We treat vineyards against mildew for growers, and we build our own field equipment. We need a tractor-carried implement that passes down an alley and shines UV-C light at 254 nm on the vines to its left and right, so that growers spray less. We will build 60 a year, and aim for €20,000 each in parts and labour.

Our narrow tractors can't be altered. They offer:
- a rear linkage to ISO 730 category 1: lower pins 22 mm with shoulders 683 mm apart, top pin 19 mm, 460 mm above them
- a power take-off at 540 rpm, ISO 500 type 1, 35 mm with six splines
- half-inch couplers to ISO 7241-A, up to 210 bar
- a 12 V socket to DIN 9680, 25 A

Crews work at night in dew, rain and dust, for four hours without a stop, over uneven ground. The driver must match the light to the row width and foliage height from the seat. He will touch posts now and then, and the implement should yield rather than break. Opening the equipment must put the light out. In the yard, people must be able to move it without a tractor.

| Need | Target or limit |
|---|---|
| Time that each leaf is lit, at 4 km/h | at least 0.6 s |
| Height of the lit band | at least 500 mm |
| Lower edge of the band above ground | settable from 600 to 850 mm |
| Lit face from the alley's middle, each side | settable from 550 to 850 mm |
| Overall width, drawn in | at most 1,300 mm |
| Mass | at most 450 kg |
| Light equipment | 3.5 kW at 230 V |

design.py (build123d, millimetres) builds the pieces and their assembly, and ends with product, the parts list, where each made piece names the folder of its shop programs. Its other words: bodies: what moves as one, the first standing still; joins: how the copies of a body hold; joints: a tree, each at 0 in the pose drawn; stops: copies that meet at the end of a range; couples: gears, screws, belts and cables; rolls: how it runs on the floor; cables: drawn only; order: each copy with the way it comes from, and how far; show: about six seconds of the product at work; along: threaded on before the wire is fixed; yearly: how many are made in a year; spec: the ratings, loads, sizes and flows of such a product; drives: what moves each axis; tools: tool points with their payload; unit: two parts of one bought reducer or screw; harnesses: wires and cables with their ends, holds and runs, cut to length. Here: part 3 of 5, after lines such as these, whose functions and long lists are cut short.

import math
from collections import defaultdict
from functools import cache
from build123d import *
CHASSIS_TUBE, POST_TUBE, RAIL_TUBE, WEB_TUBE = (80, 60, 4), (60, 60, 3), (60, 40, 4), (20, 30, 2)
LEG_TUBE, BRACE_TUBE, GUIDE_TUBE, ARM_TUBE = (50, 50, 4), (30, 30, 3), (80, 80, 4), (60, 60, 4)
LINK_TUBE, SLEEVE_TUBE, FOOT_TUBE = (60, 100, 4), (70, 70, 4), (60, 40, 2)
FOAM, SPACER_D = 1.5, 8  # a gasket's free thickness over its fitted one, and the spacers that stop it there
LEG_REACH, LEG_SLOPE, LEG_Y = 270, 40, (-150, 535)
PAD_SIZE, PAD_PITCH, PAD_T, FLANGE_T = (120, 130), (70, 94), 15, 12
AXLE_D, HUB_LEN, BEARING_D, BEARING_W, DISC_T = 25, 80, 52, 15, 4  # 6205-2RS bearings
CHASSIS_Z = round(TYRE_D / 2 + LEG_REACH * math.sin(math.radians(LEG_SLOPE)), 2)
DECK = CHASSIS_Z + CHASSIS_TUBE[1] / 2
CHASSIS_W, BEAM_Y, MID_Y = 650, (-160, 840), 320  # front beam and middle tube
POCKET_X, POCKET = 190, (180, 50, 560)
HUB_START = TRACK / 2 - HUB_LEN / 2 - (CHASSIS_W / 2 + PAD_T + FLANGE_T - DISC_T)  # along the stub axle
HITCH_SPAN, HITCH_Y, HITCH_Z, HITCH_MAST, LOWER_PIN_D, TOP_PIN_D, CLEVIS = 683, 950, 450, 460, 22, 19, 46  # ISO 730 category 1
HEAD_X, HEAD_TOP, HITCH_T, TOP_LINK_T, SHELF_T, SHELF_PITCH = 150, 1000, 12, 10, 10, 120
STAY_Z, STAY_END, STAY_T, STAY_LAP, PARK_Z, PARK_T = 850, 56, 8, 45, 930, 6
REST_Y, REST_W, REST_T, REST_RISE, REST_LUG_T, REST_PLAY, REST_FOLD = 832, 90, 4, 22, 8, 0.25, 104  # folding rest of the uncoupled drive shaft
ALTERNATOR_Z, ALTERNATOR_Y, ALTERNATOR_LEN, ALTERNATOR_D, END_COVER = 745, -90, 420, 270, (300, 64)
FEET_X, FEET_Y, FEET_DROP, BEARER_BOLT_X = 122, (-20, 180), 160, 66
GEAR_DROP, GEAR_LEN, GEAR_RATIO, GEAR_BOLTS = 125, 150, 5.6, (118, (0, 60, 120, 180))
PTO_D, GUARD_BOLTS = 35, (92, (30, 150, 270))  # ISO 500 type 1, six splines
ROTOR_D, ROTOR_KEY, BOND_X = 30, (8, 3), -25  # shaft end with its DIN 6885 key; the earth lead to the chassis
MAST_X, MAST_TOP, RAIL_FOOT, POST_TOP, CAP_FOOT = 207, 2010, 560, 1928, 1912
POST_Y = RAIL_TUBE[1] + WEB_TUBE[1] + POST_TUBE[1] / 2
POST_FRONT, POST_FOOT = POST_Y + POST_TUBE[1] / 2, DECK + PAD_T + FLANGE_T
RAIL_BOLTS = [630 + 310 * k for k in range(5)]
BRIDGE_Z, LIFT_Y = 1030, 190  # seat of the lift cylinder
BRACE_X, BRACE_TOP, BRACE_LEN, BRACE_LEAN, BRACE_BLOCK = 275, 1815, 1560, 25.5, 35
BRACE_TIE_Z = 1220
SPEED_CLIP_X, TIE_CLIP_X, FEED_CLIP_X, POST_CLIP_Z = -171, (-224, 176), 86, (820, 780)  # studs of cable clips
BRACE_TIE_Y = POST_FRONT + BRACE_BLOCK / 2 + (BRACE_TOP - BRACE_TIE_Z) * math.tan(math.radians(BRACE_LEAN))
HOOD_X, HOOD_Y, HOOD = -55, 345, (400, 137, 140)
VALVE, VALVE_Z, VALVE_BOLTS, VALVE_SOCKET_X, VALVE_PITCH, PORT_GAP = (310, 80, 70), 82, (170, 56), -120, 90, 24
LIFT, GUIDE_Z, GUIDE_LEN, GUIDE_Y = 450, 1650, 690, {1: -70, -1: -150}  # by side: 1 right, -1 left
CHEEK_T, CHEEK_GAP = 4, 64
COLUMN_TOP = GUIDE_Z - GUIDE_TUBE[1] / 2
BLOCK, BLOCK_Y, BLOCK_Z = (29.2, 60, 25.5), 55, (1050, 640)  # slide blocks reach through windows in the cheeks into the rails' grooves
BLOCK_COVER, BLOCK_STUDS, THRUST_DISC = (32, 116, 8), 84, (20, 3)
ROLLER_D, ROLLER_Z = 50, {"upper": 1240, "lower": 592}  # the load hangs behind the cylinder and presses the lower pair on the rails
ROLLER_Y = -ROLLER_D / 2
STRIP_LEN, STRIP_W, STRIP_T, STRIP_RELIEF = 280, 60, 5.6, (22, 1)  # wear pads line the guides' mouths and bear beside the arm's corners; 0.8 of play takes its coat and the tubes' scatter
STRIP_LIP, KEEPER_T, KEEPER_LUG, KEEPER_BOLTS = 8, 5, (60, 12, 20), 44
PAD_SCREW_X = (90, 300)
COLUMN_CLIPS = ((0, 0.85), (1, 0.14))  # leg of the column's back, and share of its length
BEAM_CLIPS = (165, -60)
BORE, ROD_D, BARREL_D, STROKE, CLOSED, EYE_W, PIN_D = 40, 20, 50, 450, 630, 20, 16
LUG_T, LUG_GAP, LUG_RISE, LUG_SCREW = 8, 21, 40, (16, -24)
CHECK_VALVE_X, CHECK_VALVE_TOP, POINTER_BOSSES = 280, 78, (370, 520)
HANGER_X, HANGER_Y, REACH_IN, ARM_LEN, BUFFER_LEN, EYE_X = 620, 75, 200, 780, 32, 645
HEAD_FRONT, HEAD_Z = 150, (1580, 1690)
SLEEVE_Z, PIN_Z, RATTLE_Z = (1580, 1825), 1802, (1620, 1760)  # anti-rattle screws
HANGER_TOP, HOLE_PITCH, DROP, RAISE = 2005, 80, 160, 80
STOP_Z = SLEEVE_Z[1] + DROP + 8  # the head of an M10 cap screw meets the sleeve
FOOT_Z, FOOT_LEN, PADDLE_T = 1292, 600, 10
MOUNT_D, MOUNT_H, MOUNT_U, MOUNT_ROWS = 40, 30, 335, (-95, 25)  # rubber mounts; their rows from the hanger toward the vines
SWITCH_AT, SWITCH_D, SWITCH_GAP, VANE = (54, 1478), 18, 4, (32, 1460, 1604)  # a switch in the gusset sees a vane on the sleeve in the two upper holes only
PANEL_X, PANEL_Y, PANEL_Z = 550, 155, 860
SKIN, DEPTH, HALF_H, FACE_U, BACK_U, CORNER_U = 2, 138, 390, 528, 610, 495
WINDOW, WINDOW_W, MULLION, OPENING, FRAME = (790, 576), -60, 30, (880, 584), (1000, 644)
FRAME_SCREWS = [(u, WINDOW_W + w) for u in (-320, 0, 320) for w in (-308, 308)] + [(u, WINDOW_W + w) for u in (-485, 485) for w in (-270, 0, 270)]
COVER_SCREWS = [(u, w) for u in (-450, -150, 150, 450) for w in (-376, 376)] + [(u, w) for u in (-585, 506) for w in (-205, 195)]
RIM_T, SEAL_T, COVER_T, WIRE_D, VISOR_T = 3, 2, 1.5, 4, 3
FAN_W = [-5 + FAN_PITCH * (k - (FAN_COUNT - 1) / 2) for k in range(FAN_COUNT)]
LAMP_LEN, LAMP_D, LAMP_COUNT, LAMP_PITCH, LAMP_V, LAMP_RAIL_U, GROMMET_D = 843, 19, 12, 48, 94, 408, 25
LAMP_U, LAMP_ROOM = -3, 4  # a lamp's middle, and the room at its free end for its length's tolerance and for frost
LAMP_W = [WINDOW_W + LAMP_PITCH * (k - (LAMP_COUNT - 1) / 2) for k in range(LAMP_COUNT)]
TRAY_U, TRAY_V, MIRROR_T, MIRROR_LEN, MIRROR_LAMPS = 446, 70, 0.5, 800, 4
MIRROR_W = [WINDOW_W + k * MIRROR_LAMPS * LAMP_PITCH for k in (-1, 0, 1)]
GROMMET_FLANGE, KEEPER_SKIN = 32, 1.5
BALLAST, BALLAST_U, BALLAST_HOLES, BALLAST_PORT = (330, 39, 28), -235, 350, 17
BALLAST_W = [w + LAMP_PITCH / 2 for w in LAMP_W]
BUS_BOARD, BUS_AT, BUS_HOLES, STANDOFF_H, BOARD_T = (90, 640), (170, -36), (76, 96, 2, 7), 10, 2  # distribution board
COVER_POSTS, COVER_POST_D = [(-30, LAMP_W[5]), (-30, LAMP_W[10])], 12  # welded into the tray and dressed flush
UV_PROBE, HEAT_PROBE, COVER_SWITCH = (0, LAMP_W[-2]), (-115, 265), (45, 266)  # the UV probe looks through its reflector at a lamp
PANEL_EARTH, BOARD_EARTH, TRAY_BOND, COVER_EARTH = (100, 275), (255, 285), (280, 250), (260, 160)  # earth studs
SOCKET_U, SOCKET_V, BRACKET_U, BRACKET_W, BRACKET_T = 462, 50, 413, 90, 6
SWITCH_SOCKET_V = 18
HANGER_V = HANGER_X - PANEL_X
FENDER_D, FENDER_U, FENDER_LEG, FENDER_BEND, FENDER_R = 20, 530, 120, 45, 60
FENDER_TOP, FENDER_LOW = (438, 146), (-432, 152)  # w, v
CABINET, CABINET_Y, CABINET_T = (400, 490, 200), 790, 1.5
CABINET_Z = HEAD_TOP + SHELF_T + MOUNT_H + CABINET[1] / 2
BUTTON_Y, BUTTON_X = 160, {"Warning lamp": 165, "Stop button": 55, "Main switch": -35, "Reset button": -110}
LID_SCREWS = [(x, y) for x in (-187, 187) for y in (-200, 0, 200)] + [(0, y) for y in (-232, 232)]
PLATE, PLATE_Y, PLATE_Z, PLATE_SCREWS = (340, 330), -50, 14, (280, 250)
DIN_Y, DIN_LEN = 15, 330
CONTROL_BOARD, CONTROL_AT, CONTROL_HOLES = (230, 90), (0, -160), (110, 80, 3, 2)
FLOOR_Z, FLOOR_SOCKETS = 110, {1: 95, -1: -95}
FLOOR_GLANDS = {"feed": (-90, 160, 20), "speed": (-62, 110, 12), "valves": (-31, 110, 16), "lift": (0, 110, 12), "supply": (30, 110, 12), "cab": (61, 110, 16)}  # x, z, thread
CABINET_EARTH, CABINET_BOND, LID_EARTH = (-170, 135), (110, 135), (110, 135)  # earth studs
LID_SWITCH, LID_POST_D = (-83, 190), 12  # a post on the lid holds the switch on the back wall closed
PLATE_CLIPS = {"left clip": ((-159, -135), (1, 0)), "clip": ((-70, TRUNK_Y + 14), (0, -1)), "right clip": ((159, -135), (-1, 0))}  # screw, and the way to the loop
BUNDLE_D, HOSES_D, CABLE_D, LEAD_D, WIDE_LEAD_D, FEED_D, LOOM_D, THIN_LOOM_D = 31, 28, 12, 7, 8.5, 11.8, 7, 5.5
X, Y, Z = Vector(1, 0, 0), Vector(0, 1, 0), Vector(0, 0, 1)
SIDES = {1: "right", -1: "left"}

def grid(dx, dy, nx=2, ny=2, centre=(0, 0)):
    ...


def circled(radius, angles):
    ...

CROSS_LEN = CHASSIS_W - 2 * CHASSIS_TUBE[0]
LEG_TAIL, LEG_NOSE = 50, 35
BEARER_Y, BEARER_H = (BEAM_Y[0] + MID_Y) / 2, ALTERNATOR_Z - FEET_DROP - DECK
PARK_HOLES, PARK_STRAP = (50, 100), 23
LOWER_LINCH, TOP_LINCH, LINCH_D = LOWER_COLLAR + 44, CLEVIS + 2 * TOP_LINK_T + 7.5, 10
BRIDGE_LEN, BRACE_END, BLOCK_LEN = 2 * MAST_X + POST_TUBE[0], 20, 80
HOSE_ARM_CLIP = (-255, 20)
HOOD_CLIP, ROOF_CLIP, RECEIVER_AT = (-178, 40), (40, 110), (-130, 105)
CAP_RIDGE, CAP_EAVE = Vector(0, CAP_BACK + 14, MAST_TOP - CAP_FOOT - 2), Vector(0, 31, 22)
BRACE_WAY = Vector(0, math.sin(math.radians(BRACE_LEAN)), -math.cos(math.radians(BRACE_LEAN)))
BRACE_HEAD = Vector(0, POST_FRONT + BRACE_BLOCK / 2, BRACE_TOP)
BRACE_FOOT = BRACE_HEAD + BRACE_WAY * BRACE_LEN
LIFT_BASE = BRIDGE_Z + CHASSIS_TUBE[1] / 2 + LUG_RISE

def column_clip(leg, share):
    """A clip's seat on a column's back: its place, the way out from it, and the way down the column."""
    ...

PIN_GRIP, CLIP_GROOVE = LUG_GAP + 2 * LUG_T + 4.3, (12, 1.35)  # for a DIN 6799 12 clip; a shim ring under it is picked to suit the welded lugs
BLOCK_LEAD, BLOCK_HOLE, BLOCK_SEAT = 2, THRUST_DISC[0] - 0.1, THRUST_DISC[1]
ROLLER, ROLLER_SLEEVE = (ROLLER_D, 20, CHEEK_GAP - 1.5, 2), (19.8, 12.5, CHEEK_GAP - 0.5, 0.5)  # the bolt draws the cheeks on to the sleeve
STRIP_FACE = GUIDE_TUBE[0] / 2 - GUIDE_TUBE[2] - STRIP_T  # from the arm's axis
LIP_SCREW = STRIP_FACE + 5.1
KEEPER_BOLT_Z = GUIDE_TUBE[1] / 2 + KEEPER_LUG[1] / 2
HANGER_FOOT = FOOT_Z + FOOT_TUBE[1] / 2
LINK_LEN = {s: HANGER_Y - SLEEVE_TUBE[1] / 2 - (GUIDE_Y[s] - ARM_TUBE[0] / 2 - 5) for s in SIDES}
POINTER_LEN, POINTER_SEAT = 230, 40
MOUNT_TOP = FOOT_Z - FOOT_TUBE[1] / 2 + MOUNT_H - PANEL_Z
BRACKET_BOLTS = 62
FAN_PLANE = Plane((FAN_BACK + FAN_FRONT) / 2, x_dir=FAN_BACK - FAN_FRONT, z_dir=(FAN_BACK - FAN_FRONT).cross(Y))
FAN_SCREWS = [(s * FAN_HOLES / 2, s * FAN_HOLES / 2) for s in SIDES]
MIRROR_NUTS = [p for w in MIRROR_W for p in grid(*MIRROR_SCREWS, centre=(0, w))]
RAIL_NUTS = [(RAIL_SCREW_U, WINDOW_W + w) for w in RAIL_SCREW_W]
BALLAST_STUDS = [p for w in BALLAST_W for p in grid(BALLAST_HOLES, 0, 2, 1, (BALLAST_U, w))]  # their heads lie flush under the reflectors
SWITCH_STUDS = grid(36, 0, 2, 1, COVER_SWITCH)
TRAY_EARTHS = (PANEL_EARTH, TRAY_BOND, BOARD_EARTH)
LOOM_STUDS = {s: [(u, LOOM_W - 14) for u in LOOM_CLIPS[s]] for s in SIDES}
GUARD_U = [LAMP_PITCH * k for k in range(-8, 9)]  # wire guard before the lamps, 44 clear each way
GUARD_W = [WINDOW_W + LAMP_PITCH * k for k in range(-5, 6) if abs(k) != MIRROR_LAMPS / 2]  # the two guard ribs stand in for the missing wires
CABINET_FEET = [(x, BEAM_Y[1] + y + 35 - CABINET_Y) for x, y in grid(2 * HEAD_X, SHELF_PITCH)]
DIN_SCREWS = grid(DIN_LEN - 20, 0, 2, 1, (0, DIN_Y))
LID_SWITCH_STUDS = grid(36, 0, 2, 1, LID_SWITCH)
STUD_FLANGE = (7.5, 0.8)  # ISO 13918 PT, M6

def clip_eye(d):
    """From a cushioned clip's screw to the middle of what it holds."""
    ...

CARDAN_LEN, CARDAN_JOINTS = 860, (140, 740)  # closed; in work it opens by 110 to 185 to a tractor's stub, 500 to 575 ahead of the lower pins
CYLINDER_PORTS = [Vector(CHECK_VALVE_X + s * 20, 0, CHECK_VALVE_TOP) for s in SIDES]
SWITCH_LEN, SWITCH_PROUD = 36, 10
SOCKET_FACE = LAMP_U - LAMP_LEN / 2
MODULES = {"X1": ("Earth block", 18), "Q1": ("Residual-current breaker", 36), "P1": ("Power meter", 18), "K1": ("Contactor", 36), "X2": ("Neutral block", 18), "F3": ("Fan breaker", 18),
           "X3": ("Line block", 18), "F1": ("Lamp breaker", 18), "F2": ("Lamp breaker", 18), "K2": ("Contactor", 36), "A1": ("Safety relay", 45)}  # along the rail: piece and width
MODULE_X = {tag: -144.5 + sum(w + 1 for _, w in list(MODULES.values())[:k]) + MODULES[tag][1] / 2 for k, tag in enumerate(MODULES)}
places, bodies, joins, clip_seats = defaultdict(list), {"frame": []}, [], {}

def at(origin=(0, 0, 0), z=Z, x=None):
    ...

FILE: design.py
class Bench:
    """A sub-assembly: its steps in order, the body it belongs to and its frame."""

    def __init__(self, name, body, frame=Location()):
        self.name, self.body, self.frame, self.steps = name, body, frame, []

    def point(self, *p):
        return (self.frame * Location(Vector(*p))).position

    def way(self, *v):
        return self.point(*v) - self.frame.position

    def step(self, names, way):
        self.steps.append({"put": names, **({"path": [self.way(v) for v in way]} if isinstance(way, list) else {"from": self.way(way).normalized(), "travel": way.length})})

    def put(self, piece, spots, way, to=(), how="weld", body=None):
        """Copies that come in along way (a list for several moves); without a way they come with the step before."""
        names = []
        for spot in spots if isinstance(spots, list) else [spots]:
            places[piece].append(self.frame * spot)
            names.append(f"{piece}-{len(places[piece])}")
        bodies.setdefault(body or self.body, []).extend(names)
        joins.extend([name, other, how] for name in names for other in to)
        if way is None:
            self.steps[-1]["put"] = self.steps[-1]["put"] + names
        else:
            self.step(names, way)
        return names

    def screw(self, piece, points, out, travel, to=(), how="press", body=None, then=()):
        return self.put(piece, [at(p, out) for p in points], [out * travel, *then] if then else out * travel, to, how, body)

    def clip_stud(self, name, on, piece, d, seat, out, toward, then=()):
        """A stud for a clip that is fitted once the weldment is coated."""
        self.screw("Weld stud", [seat - out * BURN_IN], out, 15, on, "weld", then=then)
        clip_seats[name] = (piece, d, seat, out, toward, "Lock nut M6", self.body, then)

    def gasket(self, piece, spot, on, spacer, seats, out):
        """Foam, drawn at its free thickness in the middle of its gap; the cover squeezes it by a third, down to the spacers."""
        foam = self.put(piece, spot, out * FAR, on, "glue")
        self.screw(spacer, seats, out, 20, foam)

    def clip(self, piece, d, screw, out, toward, fixing, body=None, then=()):
        """A cushioned clip on its stud or screw, with its loop lying toward that side; gives the hold for a harness."""
        along = out.cross(toward)
        spot = at(screw, out, along)
        name = self.put(piece, spot, [out * 25, *then], body=body)[0]
        self.put(fixing, at(screw + out * 1.6, out), [out * (d + 18), *then], body=body)
        return {"by": name, "at": (self.frame * spot * Pos(clip_eye(d))).position, "along": self.way(along)}

    def fit(self, group, way):
        self.steps.append({"group": group.name, "steps": group.steps})
        self.step(["@" + group.name], way)


line = Bench("line", "frame")
FAR, BURN_IN = 300, 0.03  # a free way in; how far a stud or wire sinks as it is welded

# Chassis with its headstock, MAG welded in a jig
chassis = Bench("chassis", "frame")
rear_beam = chassis.put("Rear beam", at((-CHASSIS_W / 2, BEAM_Y[0], CHASSIS_Z), X, Y), Z * FAR)
side_rail = {s: chassis.put("Side rail", at((s * (CHASSIS_W - CHASSIS_TUBE[0]) / 2, BEAM_Y[0] + CHASSIS_TUBE[0] / 2, CHASSIS_Z), Y, -X), Z * FAR, rear_beam) for s in SIDES}
rails = side_rail[1] + side_rail[-1]
cross_tubes = [chassis.put(piece, at((-CROSS_LEN / 2, y, CHASSIS_Z), X, Y), Z * FAR, rails)[0] for piece, y in (("Mast beam", POST_Y), ("Cross tube", MID_Y))]
for y, beam in ((BEAM_Y[0], rear_beam), (MID_Y, cross_tubes[1:])):
    chassis.put("Beam sleeve", [at((s * BEARER_BOLT_X, y, DECK), -Z) for s in SIDES], Z * FAR, beam)
front_beam = chassis.put("Front beam", at((-CHASSIS_W / 2, BEAM_Y[1], CHASSIS_Z), X, Y), Y * FAR, rails)
chassis.put("Fork pocket", [at((s * POCKET_X, BEARER_Y, DECK - CHASSIS_TUBE[1]), Y, -X) for s in SIDES], -Z * FAR, rear_beam + cross_tubes)
LEGS = {f"{end} {SIDES[s]}": (s, at((s * CHASSIS_W / 2, y, CHASSIS_Z), X * s, (0, way * math.cos(math.radians(LEG_SLOPE)), -math.sin(math.radians(LEG_SLOPE)))))
        for s in SIDES for end, y, way in zip(("rear", "front"), LEG_Y, (-1, 1))}
for name, (s, seat) in LEGS.items():
    chassis.put("Tapped pad", seat, X * s * FAR, side_rail[s] + (rear_beam if "rear" in name else []))
head_post, parking = {}, {}
for s in SIDES:
    chassis.put("Tapped pad", at((s * MAST_X, POST_Y, DECK)), Z * FAR, cross_tubes[:1] + side_rail[s])
    chassis.put("Hitch plate", at((s * (CHASSIS_W + HITCH_T) / 2 - HITCH_T / 2, BEAM_Y[1], CHASSIS_Z), X, Y), X * s * FAR, front_beam + side_rail[s])
    chassis.put("Brace lug", at(BRACE_FOOT + X * (s * (BRACE_X + (BRACE_TUBE[0] + PAD_T) / 2) - PAD_T / 2), X, Y), Z * FAR, front_beam)
    head_post[s] = chassis.put("Head post", at((s * HEAD_X, BEAM_Y[1], DECK)), Z * FAR, front_beam)
    chassis.put("Head stay", at((s * (HEAD_X + (POST_TUBE[0] + STAY_T) / 2) - STAY_T / 2, MID_Y, DECK), X, Y), Z * 800, head_post[s] + cross_tubes[1:])
head_tie = chassis.put("Head tie", at((POST_TUBE[0] / 2 - HEAD_X, BEAM_Y[1], HITCH_Z + HITCH_MAST), X, Y), Y * FAR, head_post[1] + head_post[-1])
chassis.put("Top link plate", [at((s * (CLEVIS + TOP_LINK_T) / 2 - TOP_LINK_T / 2, BEAM_Y[1], HITCH_Z + HITCH_MAST), X, Y) for s in SIDES], Y * FAR, head_tie)
for s in SIDES:
    parking[s] = chassis.put("Parking plate", at((s * (HEAD_X + POST_TUBE[0] / 2), BEAM_Y[1], PARK_Z - PARK_T), Z, X * s), X * s * FAR, head_post[s])
    chassis.put("Shelf", at((s * HEAD_X, BEAM_Y[1] + 35, HEAD_TOP)), Z * FAR, head_post[s])
chassis.clip_stud("feed", head_tie, "Cable clip", CABLE_D, Vector(FEED_CLIP_X, BEAM_Y[1], HITCH_Z + HITCH_MAST - POST_TUBE[1] / 2), -Z, X, [Y * FAR])
REST_PIVOT = Vector(0, REST_Y, DECK + REST_RISE)
chassis.put("Rest lug", at(REST_PIVOT + X * (REST_W / 2 + REST_T + REST_PLAY), X, Y), Z * FAR, front_beam)
for (name, piece, d), z, s in zip((("supply", "Lead clip", LEAD_D), ("cab", "Wide clip", WIDE_LEAD_D)), POST_CLIP_Z, SIDES):
    chassis.clip_stud(name, head_post[-1], piece, d, Vector(-HEAD_X, BEAM_Y[1] + POST_TUBE[1] / 2, z), Y, X * s)
CHASSIS_EARTH, RING_T = Vector(BOND_X, MID_Y, DECK + STUD_FLANGE[1]), 0.8
chassis_stud = chassis.screw("Weld stud", [(BOND_X, MID_Y, DECK - BURN_IN)], Z, 15, cross_tubes[1:], "weld")
line.fit(chassis, Z * FAR)

# Legs and wheels
WHEELS = {}
for name, (s, seat) in LEGS.items():
    leg = Bench(name + " leg", "frame", seat * Pos(0, 0, PAD_T))
    flange = leg.put("Flange", at(), Z * FAR)
    tube_of_leg = leg.put("Leg", at((-LEG_TAIL, 0, FLANGE_T + LEG_TUBE[1] / 2), X, Y), Z * FAR, flange)
    axle = leg.put("Stub axle", at((LEG_REACH, 0, FLANGE_T - DISC_T)), Z * FAR, tube_of_leg)
    leg.put("Axle disc", at((LEG_REACH, 0, FLANGE_T - DISC_T)), -Z * FAR, tube_of_leg + axle)
    for end, way in ((-LEG_TAIL, -X), (LEG_REACH + LEG_NOSE, X)):
        leg.put("Leg plug", at((end, 0, FLANGE_T + LEG_TUBE[1] / 2), way, Y), way * FAR, tube_of_leg, "press")
    line.fit(leg, X * s * FAR)
    line.screw("Bolt M12x25", [leg.point(*p, FLANGE_T) for p in grid(*PAD_PITCH)], X * s, 30)
    wheel = Bench(name + " wheel", name + " wheel", leg.frame * Pos(LEG_REACH, 0, FLANGE_T - DISC_T + HUB_START + HUB_LEN / 2))
    rim = wheel.put("Wheel rim", at(), Z * FAR)
    tyre = wheel.put("Tyre", at(), None)
    for z, way in ((-HUB_LEN / 2, -Z), (HUB_LEN / 2 - BEARING_W, Z)):
        wheel.put("Bearing outer ring", at((0, 0, z)), way * FAR, rim, "press")
        wheel.put("Bearing inner ring", at((0, 0, z)), None, body="frame")
        if z < 0:
            wheel.put("Hub spacer", at((0, 0, z + BEARING_W)), Z * FAR, body="frame")
    line.fit(wheel, X * s * FAR)
    line.screw("Washer M20", [wheel.point(0, 0, HUB_LEN / 2)], X * s, 60)
    line.screw("Lock nut M20", [wheel.point(0, 0, HUB_LEN / 2 + 3)], X * s, 60)
    WHEELS[wheel.name] = (wheel.point(0, 0, 0), tyre[0])

# Hitch pins
for s in SIDES:
    pin = line.put("Lower pin", at((s * (CHASSIS_W / 2 + HITCH_T), HITCH_Y, HITCH_Z), X * s, Z), X * s * FAR)
    line.screw("Lock nut M20", [(s * CHASSIS_W / 2, HITCH_Y, HITCH_Z)], X * -s, 60)
    line.put("Linch pin", at((s * (CHASSIS_W / 2 + HITCH_T + LOWER_LINCH), HITCH_Y, HITCH_Z)), Z * 60, pin, "clamp")
pin = line.put("Top pin", at((-CLEVIS / 2 - TOP_LINK_T, HITCH_Y, HITCH_Z + HITCH_MAST), X, Z), -X * FAR, body="top pin")
line.put("Linch pin", at((TOP_LINCH - CLEVIS / 2 - TOP_LINK_T, HITCH_Y, HITCH_Z + HITCH_MAST - (LOWER_PIN_D - TOP_PIN_D) / 2)), Z * 60, pin, "clamp", "top pin")

# Generator set
line.put("Bearer", [at((0, BEARER_Y, DECK), Z, X * s) for s in SIDES], Z * FAR)
bearer_bolts = [(s * BEARER_BOLT_X, y) for s in SIDES for y in (BEAM_Y[0], MID_Y)]
line.screw("Bolt M12x80", [(*p, DECK + 4) for p in bearer_bolts], Z, 100)
line.screw("Lock nut M12", [(*p, DECK - CHASSIS_TUBE[1]) for p in bearer_bolts], -Z, 40)
generator = Bench("generator", "frame", at((0, ALTERNATOR_Y, ALTERNATOR_Z), Y, -X))
generator.put("Alternator", at(), Y * FAR)
generator.put("Alternator cover", at(z=-Z, x=-X), None)
generator.put("Alternator rotor", at(), None, body="rotor")
generator.put("Gearbox", at((0, 0, ALTERNATOR_LEN)), Z * FAR)
generator.put("Gearbox pinion", at((0, 0, ALTERNATOR_LEN)), None, body="rotor")
gear_input = generator.put("Gearbox input", at((0, -GEAR_DROP, ALTERNATOR_LEN)), None, body="input shaft")
generator.screw("Bolt M10x30", [(*p, ALTERNATOR_LEN + 12) for p in circled(*GEAR_BOLTS)], Z, 40)
line.fit(generator, Z * FAR)
line.screw("Bolt M12x20", [(s * FEET_X, y, ALTERNATOR_Z - FEET_DROP - 4) for s in SIDES for y in FEET_Y], -Z, 30, then=[-Y * 500])
PTO_AT = generator.point(0, -GEAR_DROP, ALTERNATOR_LEN + GEAR_LEN)
CARDAN_AT = at(PTO_AT, Y, -X)
CROSSES = [PTO_AT + Y * y for y in CARDAN_JOINTS]
line.put("Cardan shaft", CARDAN_AT, Y * 700, gear_input, "clamp", "input shaft")
for y, body in zip(CARDAN_JOINTS, ("inner cross", "outer cross")):
    line.put("Cardan cross", CARDAN_AT * Pos(0, 0, y), None, body=body)
for piece in ("Cardan tube", "Cardan guard", "Cardan slider", "Inner guard", "Tractor yoke"):
    line.put(piece, CARDAN_AT, None, body=piece.lower())
line.put("Input cone", CARDAN_AT, None)
line.screw("Bolt M8x16", [PTO_AT + Vector(x, 4, z) for x, z in circled(*GUARD_BOLTS)], Y, 25)
line.put("Shaft rest", at(REST_PIVOT), [Y * 80, -Z * 120, Y * 600], body="shaft rest")
line.screw("Bolt M10x25", [REST_PIVOT + X * (REST_W / 2 - REST_PLAY)], -X, 28, then=[-Y * 100, -Z * 500])  # set with play in the tapped lug, and jammed there
line.screw("Lock nut M10", [REST_PIVOT + X * (REST_W / 2 + REST_T + REST_PLAY + REST_LUG_T)], X, 20, then=[Y * 600])


def clevis(bench, pin, along, up, to):
    """Two lugs for a cylinder's eye; their long feet point along."""
    across = along.cross(up)
    return bench.put("Cylinder lug", [at(pin + across * (s * (LUG_GAP + LUG_T) / 2 - LUG_T / 2), across, along) for s in SIDES], up * FAR, to)


def pinned(eye, out, body, washer=True):
    """A cylinder's pin, put in from out, with its clip."""
    head = eye + out * (LUG_GAP / 2 + LUG_T + 3)
    if washer:
        line.put("Washer M16", at(head, -out), out * 20, body=body)
    line.put("Cylinder pin", at(head, -out), out * 50, body=body)
    line.put("Shim ring", at(eye - out * (LUG_GAP / 2 + LUG_T), -out), [-out * 10, Z * 900], body=body)
    line.put("Pin clip", at(head - out * PIN_GRIP, -out, -Z), Z * 30, body=body)


# Mast
mast = Bench("mast", "frame")
posts = {}
for s in SIDES:
    foot = mast.put("Flange", at((s * MAST_X, POST_Y, DECK + PAD_T)), -Z * FAR)
    posts[s] = mast.put("Mast post", at((s * MAST_X, POST_Y, POST_FOOT)), Z * FAR, foot)
    mast.put("Post sleeve", [at((s * MAST_X, POST_FRONT, z), -Y) for z in RAIL_BOLTS], Y * FAR, posts[s])
    mast.put("Mast gusset", at((s * MAST_X - 4, POST_FRONT, POST_FOOT), X, Y), Y * FAR, foot + posts[s])
    mast.put("Mast web", at((s * MAST_X, RAIL_TUBE[1] + WEB_TUBE[1] / 2, RAIL_FOOT)), -Y * FAR, posts[s])
    head = Vector(s * MAST_X, POST_Y, CAP_FOOT)
    caps = mast.put("Mast cap", [at(head + X * (face * (POST_TUBE[0] + 3) / 2 - 1.5), X, Y) for face in SIDES], Z * FAR, posts[s])
    mast.put("Cap roof", at(head + CAP_RIDGE, X.cross(CAP_EAVE - CAP_RIDGE), X), Z * FAR, caps)
    mast.put("Brace block", at(BRACE_HEAD + X * s * (BRACE_X - BRACE_TUBE[0] / 2 - BLOCK_LEN), X * s, Y), Y * FAR, posts[s])
bridge = mast.put("Mast bridge", at((-BRIDGE_LEN / 2, POST_FRONT + CHASSIS_TUBE[0] / 2, BRIDGE_Z), X, Y), Y * FAR, posts[1] + posts[-1])
LIFT_PIN = Vector(0, LIFT_Y, LIFT_BASE)
clevis(mast, LIFT_PIN, -Y, Z, bridge)
HOSE_ARM = Vector(110, POST_FRONT + CHASSIS_TUBE[0] / 2, BRIDGE_Z + CHASSIS_TUBE[1] / 2)
hose_arm = mast.put("Hose arm", at(HOSE_ARM, X, Y), Z * FAR, bridge)
mast.clip_stud("hose arm", hose_arm, "Bundle clip", BUNDLE_D, HOSE_ARM + Vector(0, *HOSE_ARM_CLIP), -X, Vector(0, -3, 1).normalized(), [-Y * 500])
for s, side in SIDES.items():
    rail = Bench(side + " rail", "frame", Pos(s * MAST_X, RAIL_TUBE[1] / 2))
    rail_tube = rail.put("Mast rail", at(Z * RAIL_FOOT), Z * FAR)
    rail.put("Rail bush", [at((0, RAIL_TUBE[1] / 2, z), -Y) for z in RAIL_BOLTS], Y * 30, rail_tube)
    rail.put("Rail plug", at(Z * MAST_TOP), Z * FAR, rail_tube, "press")
    mast.fit(rail, -Y * FAR)
mast.screw("Bolt M10x100", [(s * MAST_X, POST_FRONT, z) for s in SIDES for z in RAIL_BOLTS], Y, 120)
line.fit(mast, Z * 800)
for s, way in grid(2, 2):
    line.screw("Bolt M12x25", [(*p, POST_FOOT) for p in grid(PAD_PITCH[0], 0, 2, 1, (s * MAST_X, POST_Y + way * PAD_PITCH[1] / 2))], Z, 30, then=[Y * way * 50, X * s * 500])

# Brace frame with the valve bank
bracing = Bench("bracing", "frame")
braces = [bracing.put("Brace", at(BRACE_HEAD + X * s * BRACE_X - BRACE_WAY * BRACE_END, BRACE_WAY, X), X * s * FAR)[0] for s in SIDES]
for s, brace in zip(SIDES, braces):
    bracing.put("Brace sleeve", [at(p + X * (s * BRACE_X - BRACE_TUBE[0] / 2), X) for p in (BRACE_HEAD, BRACE_FOOT)], X * s * FAR, [brace])
brace_tie = bracing.put("Brace tie", at((BRACE_TUBE[0] / 2 - BRACE_X, BRACE_TIE_Y, BRACE_TIE_Z), X, Y), Y * FAR, braces)
HOOD_AT = Vector(HOOD_X, HOOD_Y, BRACE_TIE_Z + BRACE_TUBE[1] / 2)
VALVE_AT = HOOD_AT + Vector(0, 3, VALVE_Z)
hood = bracing.put("Valve hood", at(HOOD_AT), -Y * FAR, brace_tie)
bracing.clip_stud("speed", brace_tie, "Lead clip", LEAD_D, Vector(SPEED_CLIP_X, BRACE_TIE_Y + BRACE_TUBE[0] / 2, BRACE_TIE_Z), Y, -X, [Y * 200, Z * 900])
bracing.clip_stud("valves", brace_tie, "Wide clip", WIDE_LEAD_D, Vector(TIE_CLIP_X[0], BRACE_TIE_Y, BRACE_TIE_Z - BRACE_TUBE[1] / 2), -Z, X)
bracing.clip_stud("brace tie", brace_tie, "Cable clip", CABLE_D, Vector(TIE_CLIP_X[1], BRACE_TIE_Y, BRACE_TIE_Z - BRACE_TUBE[1] / 2), -Z, -X, [Y * 200, Z * 900])
bracing.clip_stud("hood", hood, "Cable clip", CABLE_D, HOOD_AT + Vector(HOOD_CLIP[0], 0, HOOD_CLIP[1]), -Y, -X)
bracing.clip_stud("lift", hood, "Lead clip", LEAD_D, HOOD_AT + Vector(*ROOF_CLIP, HOOD[1]), Z, X)
bracing.put("Valve bank", at(VALVE_AT), Y * FAR)
bracing.screw("Bolt M8x16", [VALVE_AT + Vector(x, -3, z) for x, z in grid(*VALVE_BOLTS)], -Y, 30)
VALVE_PLUG = at(VALVE_AT + Vector(VALVE_SOCKET_X, -4, 0), -Y, -Z)
valve_plug = bracing.put("Valve plug", VALVE_PLUG, -Y * 30)
RECEIVER = HOOD_AT + Vector(*RECEIVER_AT, HOOD[1])
bracing.screw("Speed receiver", [RECEIVER], Z, 30)
bracing.put("Gland nut M12", at(RECEIVER - Z * 3, -Z), [-Z * 12, Y * FAR])
line.fit(bracing, [Z * 400, -Y * 80, Z * 1500])
for s in SIDES:
    line.screw("Bolt M12x45", [BRACE_HEAD + X * s * (BRACE_X + BRACE_TUBE[0] / 2)], X * s, 50)
    line.screw("Bolt M12x45", [BRACE_FOOT + X * s * (BRACE_X - BRACE_TUBE[0] / 2)], X * -s, 50, then=[Y * FAR])

# Lift carriage
carriage = Bench("carriage", "carriage")
guide = {-1: carriage.put("Guide tube", at((-GUIDE_LEN / 2, GUIDE_Y[-1], GUIDE_Z), X, Y), Z * FAR)}
guide[1] = carriage.put("Guide tube", at((GUIDE_LEN / 2, GUIDE_Y[1], GUIDE_Z), -X, -Y), Y * FAR, guide[-1])
WELD_NUT_H = 10
block_screws, column = [], {}
for s in SIDES:
    back = column[s] = carriage.put("Column back", at((s * MAST_X, 0, COLUMN_TOP - 2)), -Z * FAR)
    for face in SIDES:
        cheek = carriage.put("Column cheek", at((s * MAST_X + face * (CHEEK_GAP + CHEEK_T) / 2 - CHEEK_T / 2, 0, COLUMN_TOP), X, Y), -Z * FAR, back + guide[1] + guide[-1])
        seats = [Vector(s * MAST_X + face * (CHEEK_GAP / 2 + CHEEK_T), BLOCK_Y, z) for z in BLOCK_Z]
        carriage.screw("Cover stud", [p + Z * (k * BLOCK_STUDS / 2) - X * face * BURN_IN for p in seats for k in SIDES], X * face, 30, cheek, "weld")
        block_screws.append((seats, X * face))
carriage.put("Lift horn", [at((s * (LUG_GAP + LUG_T) / 2 - LUG_T / 2, GUIDE_Y[1] + GUIDE_TUBE[0] / 2, COLUMN_TOP), X, Y) for s in SIDES], Y * FAR, guide[1])
CYLINDER_Z = GUIDE_Z + GUIDE_TUBE[1] / 2 + LUG_RISE
ROD_EYE = {s: Vector(s * EYE_X, GUIDE_Y[s], CYLINDER_Z) for s in SIDES}
BASE_EYE = {s: ROD_EYE[s] - X * s * (CLOSED + REACH_IN) for s in SIDES}
for s in SIDES:
    clevis(carriage, BASE_EYE[s], X * -s, Z, guide[s])
    carriage.screw("Weld nut M12", [(s * x, GUIDE_Y[s] + s * GUIDE_TUBE[0] / 2, GUIDE_Z) for x in PAD_SCREW_X], Y * s, 30, guide[s], "weld")
    carriage.put("Keeper lug", [at((s * (GUIDE_LEN / 2 + STRIP_LIP), GUIDE_Y[s], GUIDE_Z + k * KEEPER_BOLT_Z), X * -s, Y) for k in SIDES], X * s * FAR, guide[s])
carriage.clip_stud("beam back", guide[-1], "Hose clip", HOSES_D, Vector(BEAM_CLIPS[0], GUIDE_Y[-1] - GUIDE_TUBE[0] / 2, GUIDE_Z), -Y, -X)
carriage.clip_stud("beam under", guide[-1], "Hose clip", HOSES_D, Vector(BEAM_CLIPS[1], GUIDE_Y[-1], COLUMN_TOP), -Z, -Y)

for name, s, k, piece, d in (("column top", -1, 0, "Bundle clip", BUNDLE_D), ("column low", -1, 1, "Bundle clip", BUNDLE_D), ("right column", 1, 1, "Cable clip", CABLE_D)):
    seat, out, down = column_clip(*COLUMN_CLIPS[k])
    carriage.clip_stud(name, column[s], piece, d, seat + Vector(s * MAST_X, 0, COLUMN_TOP - 2), out, -down if s > 0 else -X)
ROLLERS = {f"{side} {level} roller": (s, Vector(s * MAST_X, ROLLER_Y, z)) for s, side in SIDES.items() for level, z in ROLLER_Z.items()}
for name, (s, centre) in ROLLERS.items():
    roller = Bench(name, name, at(centre, X * s))
    roller.put("Roller", at((0, 0, -ROLLER[2] / 2)), Z * FAR)
    roller.put("Roller sleeve", at((0, 0, -ROLLER_SLEEVE[2] / 2)), Z * FAR, body="carriage")
    carriage.fit(roller, Y * FAR)
    carriage.screw("Bolt M12x90", [roller.point(0, 0, CHEEK_GAP / 2 + CHEEK_T)], X * s, 100)
    carriage.screw("Lock nut M12", [roller.point(0, 0, -CHEEK_GAP / 2 - CHEEK_T)], X * -s, 30)
line.fit(carriage, -Y * 500)
BLOCK_DEPTH = CHEEK_GAP / 2 + CHEEK_T - WEB_TUBE[0] / 2 - 0.2  # from a cheek's outer face to its block's running face
for seats, out in block_screws:  # each block goes in from outside, and lies in its window until the cover is on
    for p in seats:
        away = [-Y * 500] if out.dot(p) < 0 else [out * FAR]
        over = [Z * 250, *away] if p.Z < ALTERNATOR_Z else away
        slider = Bench(f"block {len(places['Slide block']) + 1}", "carriage", at(p - out * BLOCK_DEPTH, out, Y))
        plastic = slider.put("Slide block", at(), Z * 30)
        slider.put("Thrust disc", at(Z * (BLOCK[2] - BLOCK_SEAT)), Z * 30, plastic, "press")
        line.fit(slider, [out * 28, *away])
        line.put("Block cover", at(p, out, Y), [out * 21, *over], body="carriage")
        line.screw("Lock nut M8", [p + out * BLOCK_COVER[2] + Z * (k * BLOCK_STUDS / 2) for k in SIDES], out, 13, body="carriage", then=over)
        line.screw("Thin nut M12", [p + out * BLOCK_COVER[2]], out, 13, body="carriage", then=away)
        line.screw("Bolt M12x20", [p + out * (20 - BLOCK_DEPTH + BLOCK[2])], out, 22, body="carriage", then=away)
LIFT_BARREL = at(LIFT_PIN, Y, Z)
cylinder = {"lift": line.put("Cylinder barrel", LIFT_BARREL, [Y * 60, -Z * 50, X * 100, Z * 1100]) + line.put("Cylinder rod", at(LIFT_PIN + Z * CLOSED, Y, Z), None, body="carriage")}
pinned(LIFT_PIN, -X, "frame")
pinned(LIFT_PIN + Z * CLOSED, -X, "carriage")

# Arms, reach cylinders and hangers
BARREL, sleeve, hanger_post, hanger_pin, hanger_switch, stop_screw, gussets = {}, {}, {}, {}, {}, {}, {}
MOUNTS = {s: [(s * (HANGER_X + row), PANEL_Y + end * MOUNT_U) for row in MOUNT_ROWS for end in SIDES] for s in SIDES}
for s, side in SIDES.items():
    liner = Bench(side + " pads", "carriage", at((s * GUIDE_LEN / 2, GUIDE_Y[s], GUIDE_Z), X * s, Y))  # at full reach it draws out along the propped arm
    liner.put("Pad keeper", at(Z * STRIP_LIP), Z * 30)
    for out in (X, Y, -X, -Y):
        liner.put("Wear pad", at(out * STRIP_FACE, out, -Z), -Z * 30)
        liner.screw("Tapping screw", [out * LIP_SCREW + Z * (STRIP_LIP + KEEPER_T)], Z, 20)
    line.fit(liner, X * s * (STRIP_LEN + 20))
    line.screw("Bolt M6x16", [liner.point(*p, STRIP_LIP + KEEPER_T) for p in grid(KEEPER_BOLTS, 2 * KEEPER_BOLT_Z)], X * s, 30, body="carriage")
    arm = Bench(side + " arm", side + " arm")
    link_x, outer_x = HANGER_X + (SLEEVE_TUBE[0] - LINK_TUBE[0]) / 2, HANGER_X + SLEEVE_TUBE[0] / 2
    link_back = Vector(s * link_x, HANGER_Y - SLEEVE_TUBE[1] / 2 - LINK_LEN[s], HEAD_Z[1] - LINK_TUBE[1] / 2)
    link = arm.put(side.title() + " link", at(link_back, Y, X), Z * FAR)
    arm_root = Vector(s * (link_x - LINK_TUBE[0] / 2), GUIDE_Y[s], GUIDE_Z)
    arm_tube = arm.put("Arm", at(arm_root, X * -s, Y), X * -s * FAR, link)
    sleeve[s] = arm.put("Sleeve", at((s * HANGER_X, HANGER_Y, SLEEVE_Z[0])), Y * FAR, link)
    arm.put("Link cap", at(link_back, -Y, X), -Y * FAR, link)
    rattle_seats = [Vector(s * HANGER_X, HANGER_Y + SLEEVE_TUBE[1] / 2, z) for z in RATTLE_Z]
    arm.screw("Weld nut M12", rattle_seats, Y, 30, sleeve[s], "weld")
    switch_seat = Vector(s * (HANGER_X - ARM_TUBE[0] / 2 - 3), HANGER_Y + SWITCH_AT[0], SWITCH_AT[1])
    arm.put("Vane", at((switch_seat.X + s * (SWITCH_PROUD + SWITCH_GAP + 2) - 2, HANGER_Y + SLEEVE_TUBE[1] / 2, SLEEVE_Z[0]), X, Y), Y * FAR, sleeve[s])
    arm.put(side.title() + " cheek", at((s * (outer_x + 2) - 2, HANGER_Y, HEAD_Z[0]), X, Y), X * s * FAR, link + sleeve[s])
    clevis(arm, ROD_EYE[s], X * -s, Z, link)
    arm.put("Buffer", at(arm_root, X * -s, Y), X * -s * (ARM_LEN + 20), arm_tube, "glue")
    arm.put("Arm nose", at(arm_root - X * s * ARM_LEN, X * -s, Y), X * -s * 30, arm_tube, "press")
    line.fit(arm, X * s * 600)
    pad_seats = [Vector(s * x, GUIDE_Y[s] + s * GUIDE_TUBE[0] / 2, GUIDE_Z) for x in PAD_SCREW_X]
    line.screw("Thin nut M12", [p + Y * s * WELD_NUT_H for p in pad_seats], Y * s, 10, body="carriage")
    line.screw("Bolt M12x25", [p + Y * s * (25 - GUIDE_TUBE[2]) for p in pad_seats], Y * s, 30, body="carriage")
    BARREL[s] = at(BASE_EYE[s], Z, X * s)
    cylinder[side] = line.put("Cylinder barrel", BARREL[s], Z * FAR, body="carriage") + line.put("Cylinder rod", at(ROD_EYE[s], Z, X * s), None, body=arm.body)
    pinned(BASE_EYE[s], -Y, "carriage")
    line.put("Pointer", at(BASE_EYE[s] + Vector(s * sum(POINTER_BOSSES) / 2, 0, POINTER_SEAT), X, Y), Z * FAR, body="carriage")
    line.screw("Bolt M6x10", [BASE_EYE[s] + Vector(s * x, 0, POINTER_SEAT + 2) for x in POINTER_BOSSES], Z, 40, body="carriage")
    scale_back = ROD_EYE[s] - Y * (LUG_GAP / 2 + LUG_T + 3)
    line.put(side.title() + " scale", at(scale_back, Y, -X), Z * FAR, body=arm.body)
    line.screw("Bolt M6x10", [scale_back + Vector(-s * LUG_SCREW[0], 0, LUG_SCREW[1])], -Y, 20, body=arm.body)
    pinned(ROD_EYE[s], -Y, arm.body, washer=False)

    hanger = Bench(side + " hanger", side + " panel")
    foot = hanger.put("Hanger foot", at((s * HANGER_X, PANEL_Y - FOOT_LEN / 2, FOOT_Z), Y, X), Z * FAR)
    hanger_post[s] = hanger.put("Hanger", at((s * HANGER_X, HANGER_Y, HANGER_FOOT)), Z * FAR, foot)
    for end in SIDES:
        gussets[s] = hanger.put("Hanger gusset", at((s * HANGER_X + end * (ARM_TUBE[0] + 3) / 2 - 1.5, HANGER_Y, HANGER_FOOT), X, Y), X * end * FAR, foot + hanger_post[s])
        hanger.put("Paddle", at((s * HANGER_X, PANEL_Y + end * MOUNT_U, FOOT_Z - FOOT_TUBE[1] / 2 - PADDLE_T * (end == s)), Z * end * s, X * s), -Z * FAR, foot)
    stop_seat = Vector(s * HANGER_X, HANGER_Y + ARM_TUBE[1] / 2, STOP_Z)
    hanger.put("Stop bush", at(stop_seat, -Y), Y * 30, hanger_post[s])
    hanger.put("Hanger cap", at((s * HANGER_X, HANGER_Y, HANGER_TOP)), Z * 30, hanger_post[s])
    hanger.screw("Rubber mount", [(*p, FOOT_Z - FOOT_TUBE[1] / 2) for p in MOUNTS[s]], Z, 30)
    switch = Bench(side + " switch", hanger.body, at(switch_seat, X * -s))
    hanger_switch[s] = (switch.put("Hanger switch", at(), Z * 40)[0], switch)
    switch.put("Switch nut", at(), -Z * 20)
    hanger.fit(switch, X * -s * 40)
    hanger.screw("Switch nut", [switch_seat + X * s * 3], X * s, 12, then=[Y * 400])
    line.fit(hanger, [-Z * 450, X * s * FAR])
    stop_screw[s] = line.screw("Stop screw", [stop_seat], Y, 30, body=hanger.body)
    hanger_pin[s] = line.put("Hanger pin", at((s * (HANGER_X - SLEEVE_TUBE[0] / 2), HANGER_Y, PIN_Z), X * -s, Y * -s), X * -s * 100, body=side + " pin")
    line.screw("Thin nut M12", [p + Y * WELD_NUT_H for p in rattle_seats], Y, 10, body=arm.body)
    line.screw("Bolt M12x35", [p + Y * (35 - (SLEEVE_TUBE[1] - ARM_TUBE[1]) / 2) for p in rattle_seats], Y, 40, body=arm.body)

# Lamp panels: the same on both sides, turned half a turn; the cable socket goes into the rear hole
panels, fitted = {}, {}
TRAY_BACK, COVER_V = TRAY_V - SKIN, -RIM_T - SEAL_T
for s, side in SIDES.items():
    panel = panels[s] = Bench(side + " panel", side + " panel", at((s * PANEL_X, PANEL_Y, PANEL_Z), X * s, Y * s))
    has = fitted[s] = {}
    shell = panel.put("Shell", at(), Z * FAR)  # the housing is TIG welded, its laps by stitches
    panel.screw("Clinch nut M5", [(*p, DEPTH - SKIN) for p in FRAME_SCREWS], -Z, FAR, shell)
    panel.put("End cap", at(), -X * FAR, shell)
    fan_cap = panel.put("Fan cap", at(), X * FAR, shell)
    fan_wall = panel.put("Fan wall", at(), [-X * 150, -Z * FAR], fan_cap)
    studded = Bench(side + " tray", panel.body, panel.frame)
    tray = studded.put("Tray", at(), -Z * FAR, shell)
    has["tray"] = tray[0]
    has["studs"] = studded.put("Earth stud", [at((*p, TRAY_V), -Z) for p in TRAY_EARTHS], Z * 20, tray, "press")
    studded.put("Stud M4", [at((*p, TRAY_V), -Z) for p in [*BALLAST_STUDS, *SWITCH_STUDS, HEAT_PROBE, *LOOM_STUDS[s]]], Z * 20, tray, "press")
    studded.put("Standoff M3", [at((*p, TRAY_V), -Z) for p in grid(*BUS_HOLES, BUS_AT)], Z * 20, tray, "press")
    studded.screw("Clinch nut M4", [(*p, TRAY_BACK) for p in MIRROR_NUTS + RAIL_NUTS], -Z, 20, tray)
    panel.fit(studded, -Z * FAR)
    panel.put("Guard rib", [at((0, (a + b + SKIN) / 2, TRAY_V), -Y, X) for a, b in zip(MIRROR_W, MIRROR_W[1:])], Z * FAR, tray)
    lamp_rails = panel.put("Lamp rail", [at((end * LAMP_RAIL_U, WINDOW_W, TRAY_V), Y * -end, X * end) for end in SIDES], Z * FAR, tray)
    for end in SIDES:
        panel.put("Nut plate", at((end * BRACKET_U, HALF_H - SKIN, HANGER_V), -Y, X * end), -Z * FAR, tray)
    panel.put("Cover post", [at((*p, TRAY_V), -Z) for p in COVER_POSTS], -Z * FAR, tray)
    nutted = Bench(side + " rim", panel.body, panel.frame)
    rim = nutted.put("Rim", at((0, 0, -RIM_T)), -Z * FAR, shell + fan_wall)
    nutted.screw("Clinch nut M5", COVER_SCREWS, Z, 20, rim)
    panel.fit(nutted, -Z * FAR)
    for piece, (w, v), inward in (("Visor", FENDER_TOP, (0, -0.6, -0.8)), ("Skirt", FENDER_LOW, (0, 0.45, -0.9))):
        strip = panel.put(piece, at(z=X, x=Y), Z * FAR, shell)
        bend = at((0, w, v), X.cross(Vector(inward)), X)
        fender = panel.put("Fender", bend, Y * math.copysign(FAR, w), strip)
        has[piece] = (fender, bend)
    for fender, bend in (has["Visor"], has["Skirt"]):
        for end in SIDES:
            way = (X * end).rotate(Axis.Z, end * FENDER_BEND)
            tip = bend * at(X * end * FENDER_U + way * FENDER_LEG, way)
            panel.put("Fender plug", tip, Plane(tip).z_dir * 30, fender, "press")
    for end in SIDES:
        panel.put("Panel bracket" if end > 0 else "Mirrored bracket", at((end * BRACKET_U, HALF_H, HANGER_V), Z * end, X * end), Y * FAR)
        panel.screw("Bolt M8x20", [(end * BRACKET_U, HALF_H + BRACKET_T, HANGER_V + k * BRACKET_BOLTS / 2) for k in SIDES], Y, 30)
        panel.put("Lifting eye", at((end * BRACKET_U, HALF_H + BRACKET_T, HANGER_V), Y, X), Y * 30)
    has["socket"] = panel.screw("Socket", [(-s * SOCKET_U, HALF_H, SOCKET_V)], Y, 30)
    panel.screw("Blanking plug", [(s * SOCKET_U, HALF_H, SOCKET_V)], Y, 30)
    panel.screw("Gland nut M20", [(end * SOCKET_U, HALF_H - SKIN, SOCKET_V) for end in SIDES], -Y, 20)
    has["switch socket"] = panel.screw("Switch socket", [(0, HALF_H, SWITCH_SOCKET_V)], Y, 30)
    panel.screw("Gland nut M12", [(0, HALF_H - SKIN, SWITCH_SOCKET_V)], -Y, 40, then=[-Z * FAR])
    has["fans"] = panel.put("Fan", [FAN_PLANE.location * Pos(0, w, -SKIN) for w in FAN_W], [-X * 60, -Z * FAR])
    panel.screw("Screw M4x10", [FAN_PLANE.from_local_coords((x, y + w, 0)) for w in FAN_W for x, y in FAN_SCREWS], FAN_PLANE.z_dir, 20)
    has["ballasts"] = panel.put("Ballast", [at((BALLAST_U, w, TRAY_BACK), -Z, X) for w in BALLAST_W], -Z * FAR)
    panel.screw("Lock nut M4", [(*p, TRAY_BACK - 1) for p in BALLAST_STUDS], -Z, 40)
    has["board"] = panel.put("Distribution board", at((*BUS_AT, TRAY_V - STANDOFF_H), -Z, -X), -Z * FAR)
    panel.screw("Screw M3x6", [(*p, TRAY_V - STANDOFF_H - BOARD_T) for p in grid(*BUS_HOLES, BUS_AT)], -Z, 20)
    has["uv"] = panel.screw("UV probe", [(*UV_PROBE, TRAY_V)], Z, FAR)
    panel.screw("Gland nut M12", [(*UV_PROBE, TRAY_BACK)], -Z, 30)
    has["heat"] = panel.put("Heat probe", at((*HEAT_PROBE, TRAY_BACK), -Z, -X), -Z * FAR)
    has["switch"] = panel.put("Cover switch", at((*COVER_SWITCH, TRAY_BACK), -Z, -X), -Z * FAR)
    panel.screw("Lock nut M4", [(*HEAT_PROBE, TRAY_BACK - 1)] + [(*p, TRAY_BACK - 2) for p in SWITCH_STUDS], -Z, 20)
    sizes = [("Loom clip", LOOM_D)] * 2 + [("Loom clip", LOOM_D) if s > 0 else ("Thin clip", THIN_LOOM_D)]  # on the left, the mains have left the loom before its last clip
    has["clips"] = [panel.clip(*size, Vector(*p, TRAY_BACK), -Z, Y, "Lock nut M4") for size, p in zip(sizes, LOOM_STUDS[s])]
    panel.put("Reflector", [at((0, w, TRAY_V), X, Y) for w in MIRROR_W], Z * FAR)
    panel.screw("Screw M4x6", [(*p, TRAY_V + MIRROR_T) for p in MIRROR_NUTS], Z, 20)
    has["sockets"] = []
    for k, w in enumerate(LAMP_W, 1):
        lamp = Bench(f"{side} lamp {k}", panel.body, panel.frame * at((0, w, LAMP_V), X, Y))
        quartz = lamp.put("Lamp", at((0, 0, LAMP_U)), Y * FAR)
        for end, rail in zip(SIDES, lamp_rails):
            grommet = lamp.put("Grommet", at((0, 0, end * LAMP_RAIL_U), Z * end), Z * end * 40, quartz, "press")
            joins.append([*grommet, rail, "snap"])
        panel.fit(lamp, Z * FAR)
        has["sockets"] += panel.put("Lamp socket", at((SOCKET_FACE, w, LAMP_V), X, Y), [-X * 28, -Z * FAR], tray, "snap")
    panel.put("Lamp keeper", at((0, WINDOW_W, TRAY_V + SKIN), -Y, X), Z * FAR)
    panel.screw("Screw M4x8", [(*p, TRAY_V + SKIN + KEEPER_SKIN) for p in RAIL_NUTS], Z, FAR)
    panel.gasket("Window gasket", at((0, 0, DEPTH - (FOAM - 1) * WIRE_D / 2)), shell, "Long spacer", [(*p, DEPTH) for p in FRAME_SCREWS], Z)
    guard = Bench(side + " guard", panel.body, panel.frame)  # resistance welded at its crossings
    uprights = guard.put("Guard upright", [at((u, WINDOW_W, DEPTH + WIRE_D / 2), Y) for u in GUARD_U], Z * FAR)
    guard.put("Guard wire", [at((0, w, DEPTH - WIRE_D / 2 + BURN_IN), X) for w in GUARD_W], -Z * FAR, uprights)
    panel.fit(guard, Z * FAR)
    panel.put("Window frame", at((0, 0, DEPTH + WIRE_D)), Z * FAR)
    panel.screw("Screw M5x12", [(*p, DEPTH + WIRE_D + SKIN) for p in FRAME_SCREWS], Z, 20)
    panel.screw("Lock nut M5", [(*p, TRAY_BACK - RING_T) for p in TRAY_EARTHS], -Z, FAR)
    panel.gasket("Cover gasket", at((0, 0, COVER_V - (FOAM - 1) * SEAL_T / 2)), rim, "Short spacer", [(*p, -RIM_T) for p in COVER_SCREWS], -Z)
    cover = Bench(side + " cover", panel.body, panel.frame * Pos(0, 0, COVER_V))
    cover_sheet = cover.put("Back cover", at(), -Z * FAR)
    has["cover stud"] = cover.put("Earth stud", at((*COVER_EARTH, -COVER_T)), -Z * 20, cover_sheet, "press")
    cover.screw("Lock nut M5", [(*COVER_EARTH, RING_T)], Z, 20)
    panel.fit(cover, -Z * FAR)
    panel.screw("Screw M5x12", [(*p, COVER_V - COVER_T) for p in COVER_SCREWS + COVER_POSTS], -Z, 20)
    line.fit(panel, [Z * 2, X * s * FAR])
    line.screw("Bolt M10x16", [(*p, PANEL_Z + MOUNT_TOP + BRACKET_T) for p in MOUNTS[s]], Z, 25, body=panel.body)

# Cabinet
cabinet = Bench("cabinet", "frame", at((0, CABINET_Y, CABINET_Z), Y, -X))
box = cabinet.put("Cabinet", at(), Z * FAR)
cabinet_studs = cabinet.put("Earth stud", [at(CABINET_EARTH), at(CABINET_BOND)], -Z * 30, box, "press")
cabinet.put("Stud M4", [at(p) for p in LID_SWITCH_STUDS], -Z * 20, box, "press")
cabinet.put("Blind standoff", [at(p) for p in grid(*PLATE_SCREWS, centre=(0, PLATE_Y))], -Z * 20, box, "press")
cabinet_sides = [cabinet.put("Cabinet side", at(X * ((s * (CABINET[0] - CABINET_T) - CABINET_T) / 2), X, Y), X * s * FAR, box)[0] for s in SIDES]
FLOOR = -CABINET[1] / 2
mouth = Bench("cabinet mouth", "frame", cabinet.frame * Pos(0, 0, CABINET[2] - CABINET_T))
cabinet_flange = mouth.put("Cabinet flange", at(), Z * FAR, box + cabinet_sides)
mouth.screw("Blind nut", LID_SCREWS, -Z, 20, cabinet_flange)
cabinet.fit(mouth, Z * FAR)
gear = Bench("switchgear", "frame", cabinet.frame * Pos(0, 0, PLATE_Z))
mounting_plate = gear.put("Mounting plate", at((0, 0, -2)), Z * FAR)
gear.put("Standoff M3", [at((*p, -2)) for p in grid(*CONTROL_HOLES, CONTROL_AT)], -Z * 20, mounting_plate, "press")
gear.put("Control board", at((*CONTROL_AT, STANDOFF_H - 2)), Z * FAR)
gear.screw("Screw M3x6", [(*p, STANDOFF_H - 2 + BOARD_T) for p in grid(*CONTROL_HOLES, CONTROL_AT)], Z, 20)
din_rail = gear.put("DIN rail", at((0, DIN_Y, 0)), Z * FAR)
gear.screw("Tapping screw", [(*p, 1) for p in DIN_SCREWS], Z, 20)
module = {tag: gear.put(piece, at((MODULE_X[tag], DIN_Y, 0)), Z * FAR, din_rail, "snap")[0] for tag, (piece, _) in MODULES.items()}
plate_clips = {name: gear.clip("Loom clip", LOOM_D, Vector(screw), Z, Vector(toward), "Tapping screw") for name, (screw, toward) in PLATE_CLIPS.items()}
cabinet.fit(gear, Z * FAR)
cabinet.screw("Screw M5x8", [(*p, PLATE_Z) for p in grid(*PLATE_SCREWS, centre=(0, PLATE_Y))], Z, 20)
for piece, x in BUTTON_X.items():
    cabinet.put(piece, at((x, BUTTON_Y, 0), -Z, X), -Z * 60)
cabinet.screw("Ring nut M22", [(x, BUTTON_Y, CABINET_T) for x in BUTTON_X.values()], Z, 60, then=[-X * 20, Z * FAR])
switch_block = cabinet.put("Switch block", at((BUTTON_X["Main switch"], BUTTON_Y)), Z * FAR, ["Main switch-1"], "press")[0]
lid_switch = cabinet.put("Cover switch", at((*LID_SWITCH, CABINET_T), Z, X), Z * FAR)[0]
cabinet.screw("Lock nut M4", [(*p, CABINET_T + 2) for p in LID_SWITCH_STUDS], Z, 20)
floor_socket = {s: cabinet.screw("Cabinet socket", [(x, FLOOR, FLOOR_Z)], -Y, 30)[0] for s, x in FLOOR_SOCKETS.items()}
cabinet.screw("Gland nut M20", [(x, FLOOR + CABINET_T, FLOOR_Z) for x in FLOOR_SOCKETS.values()], Y, 20)
floor_gland = {}
for name, (x, z, thread) in FLOOR_GLANDS.items():
    floor_gland[name] = cabinet.screw(f"Gland M{thread}", [(x, FLOOR, z)], -Y, 30)[0]
    cabinet.screw(f"Gland nut M{thread}", [(x, FLOOR + CABINET_T, z)], Y, 20)
line.screw("Rubber mount", [cabinet.point(x, FLOOR - MOUNT_H, z) for x, z in CABINET_FEET], Z, 30)
line.fit(cabinet, Z * FAR)
line.screw("Bolt M10x12", [cabinet.point(x, FLOOR + CABINET_T, z) for x, z in CABINET_FEET], Z, 40, then=[Y * FAR])

# Plugs, clips, and what the driver takes to the tractor
FLOOR_PLUG = {s: at(cabinet.point(x, FLOOR - 6, FLOOR_Z), -Z, -Y) for s, x in FLOOR_SOCKETS.items()}
floor_plug = {s: line.put("Cabinet plug", FLOOR_PLUG[s], [-Z * 30, Y * FAR])[0] for s in SIDES}
PANEL_PLUG = {s: at(panels[s].point(-s * SOCKET_U, HALF_H + 6, SOCKET_V), Z, -Y) for s in SIDES}
panel_plug = {s: line.put(piece, PANEL_PLUG[s], Z * 20, body=SIDES[s] + " panel")[0] for s, piece in ((1, "Plug"), (-1, "Elbow plug"))}
PARKED = {s: [Vector(s * (HEAD_X + POST_TUBE[0] / 2 + x), BEAM_Y[1], PARK_Z) for x in PARK_HOLES] for s in SIDES}
couplers = line.screw("Coupler", PARKED[1], Z, 40, parking[1], "rests")
line.screw("Supply plug", PARKED[-1][1:], Z, 40, parking[-1], "rests")
CAB_BOX_AT = at((-CABINET[0] / 2, CABINET_Y + 120, CABINET_Z - 60), -X, -Y)
line.put("Cab box", CAB_BOX_AT, -X * 40, cabinet_sides[:1], "magnet")
ELBOWS = {}

for axis, barrel, body, ways in (("left", BARREL[-1], "carriage", [(1, -0.5, 0), (1, -0.3, 0)]), ("right", BARREL[1], "carriage", [-Y, -Y]), ("lift", LIFT_BARREL, "frame", [(-1, 0, -0.8), (-0.5, 0, -1)])):
    spots = [at((barrel * Pos(port)).position, Plane(barrel).z_dir, way) for port, way in zip(CYLINDER_PORTS, ways)]
    ELBOWS[axis] = [(line.put("Hose elbow", spot, [Plane(barrel).z_dir * 12, Z * 700], body=body)[0], spot) for spot in spots[::-1]][::-1]
gauge = Bench("lift sensor", "frame", LIFT_BARREL)
line.put("Lift sensor", LIFT_BARREL, [Y * 20, X * 80, Z * 700])
line.screw("Bolt M6x10", [gauge.point(x, 0, POINTER_SEAT + 2) for x in POINTER_BOSSES], Y, 20, then=[X * 60, Z * 700])
CLIPS = {name: line.clip(*seat) for name, seat in clip_seats.items()}
line.screw("Lock nut M5", [cabinet.point(*p, CABINET_T + RING_T) for p in (CABINET_EARTH, CABINET_BOND)], Y, 30)
line.screw("Lock nut M6", [CHASSIS_EARTH + Z * RING_T], Z, 40, then=[Y * 150, -Z * 600])
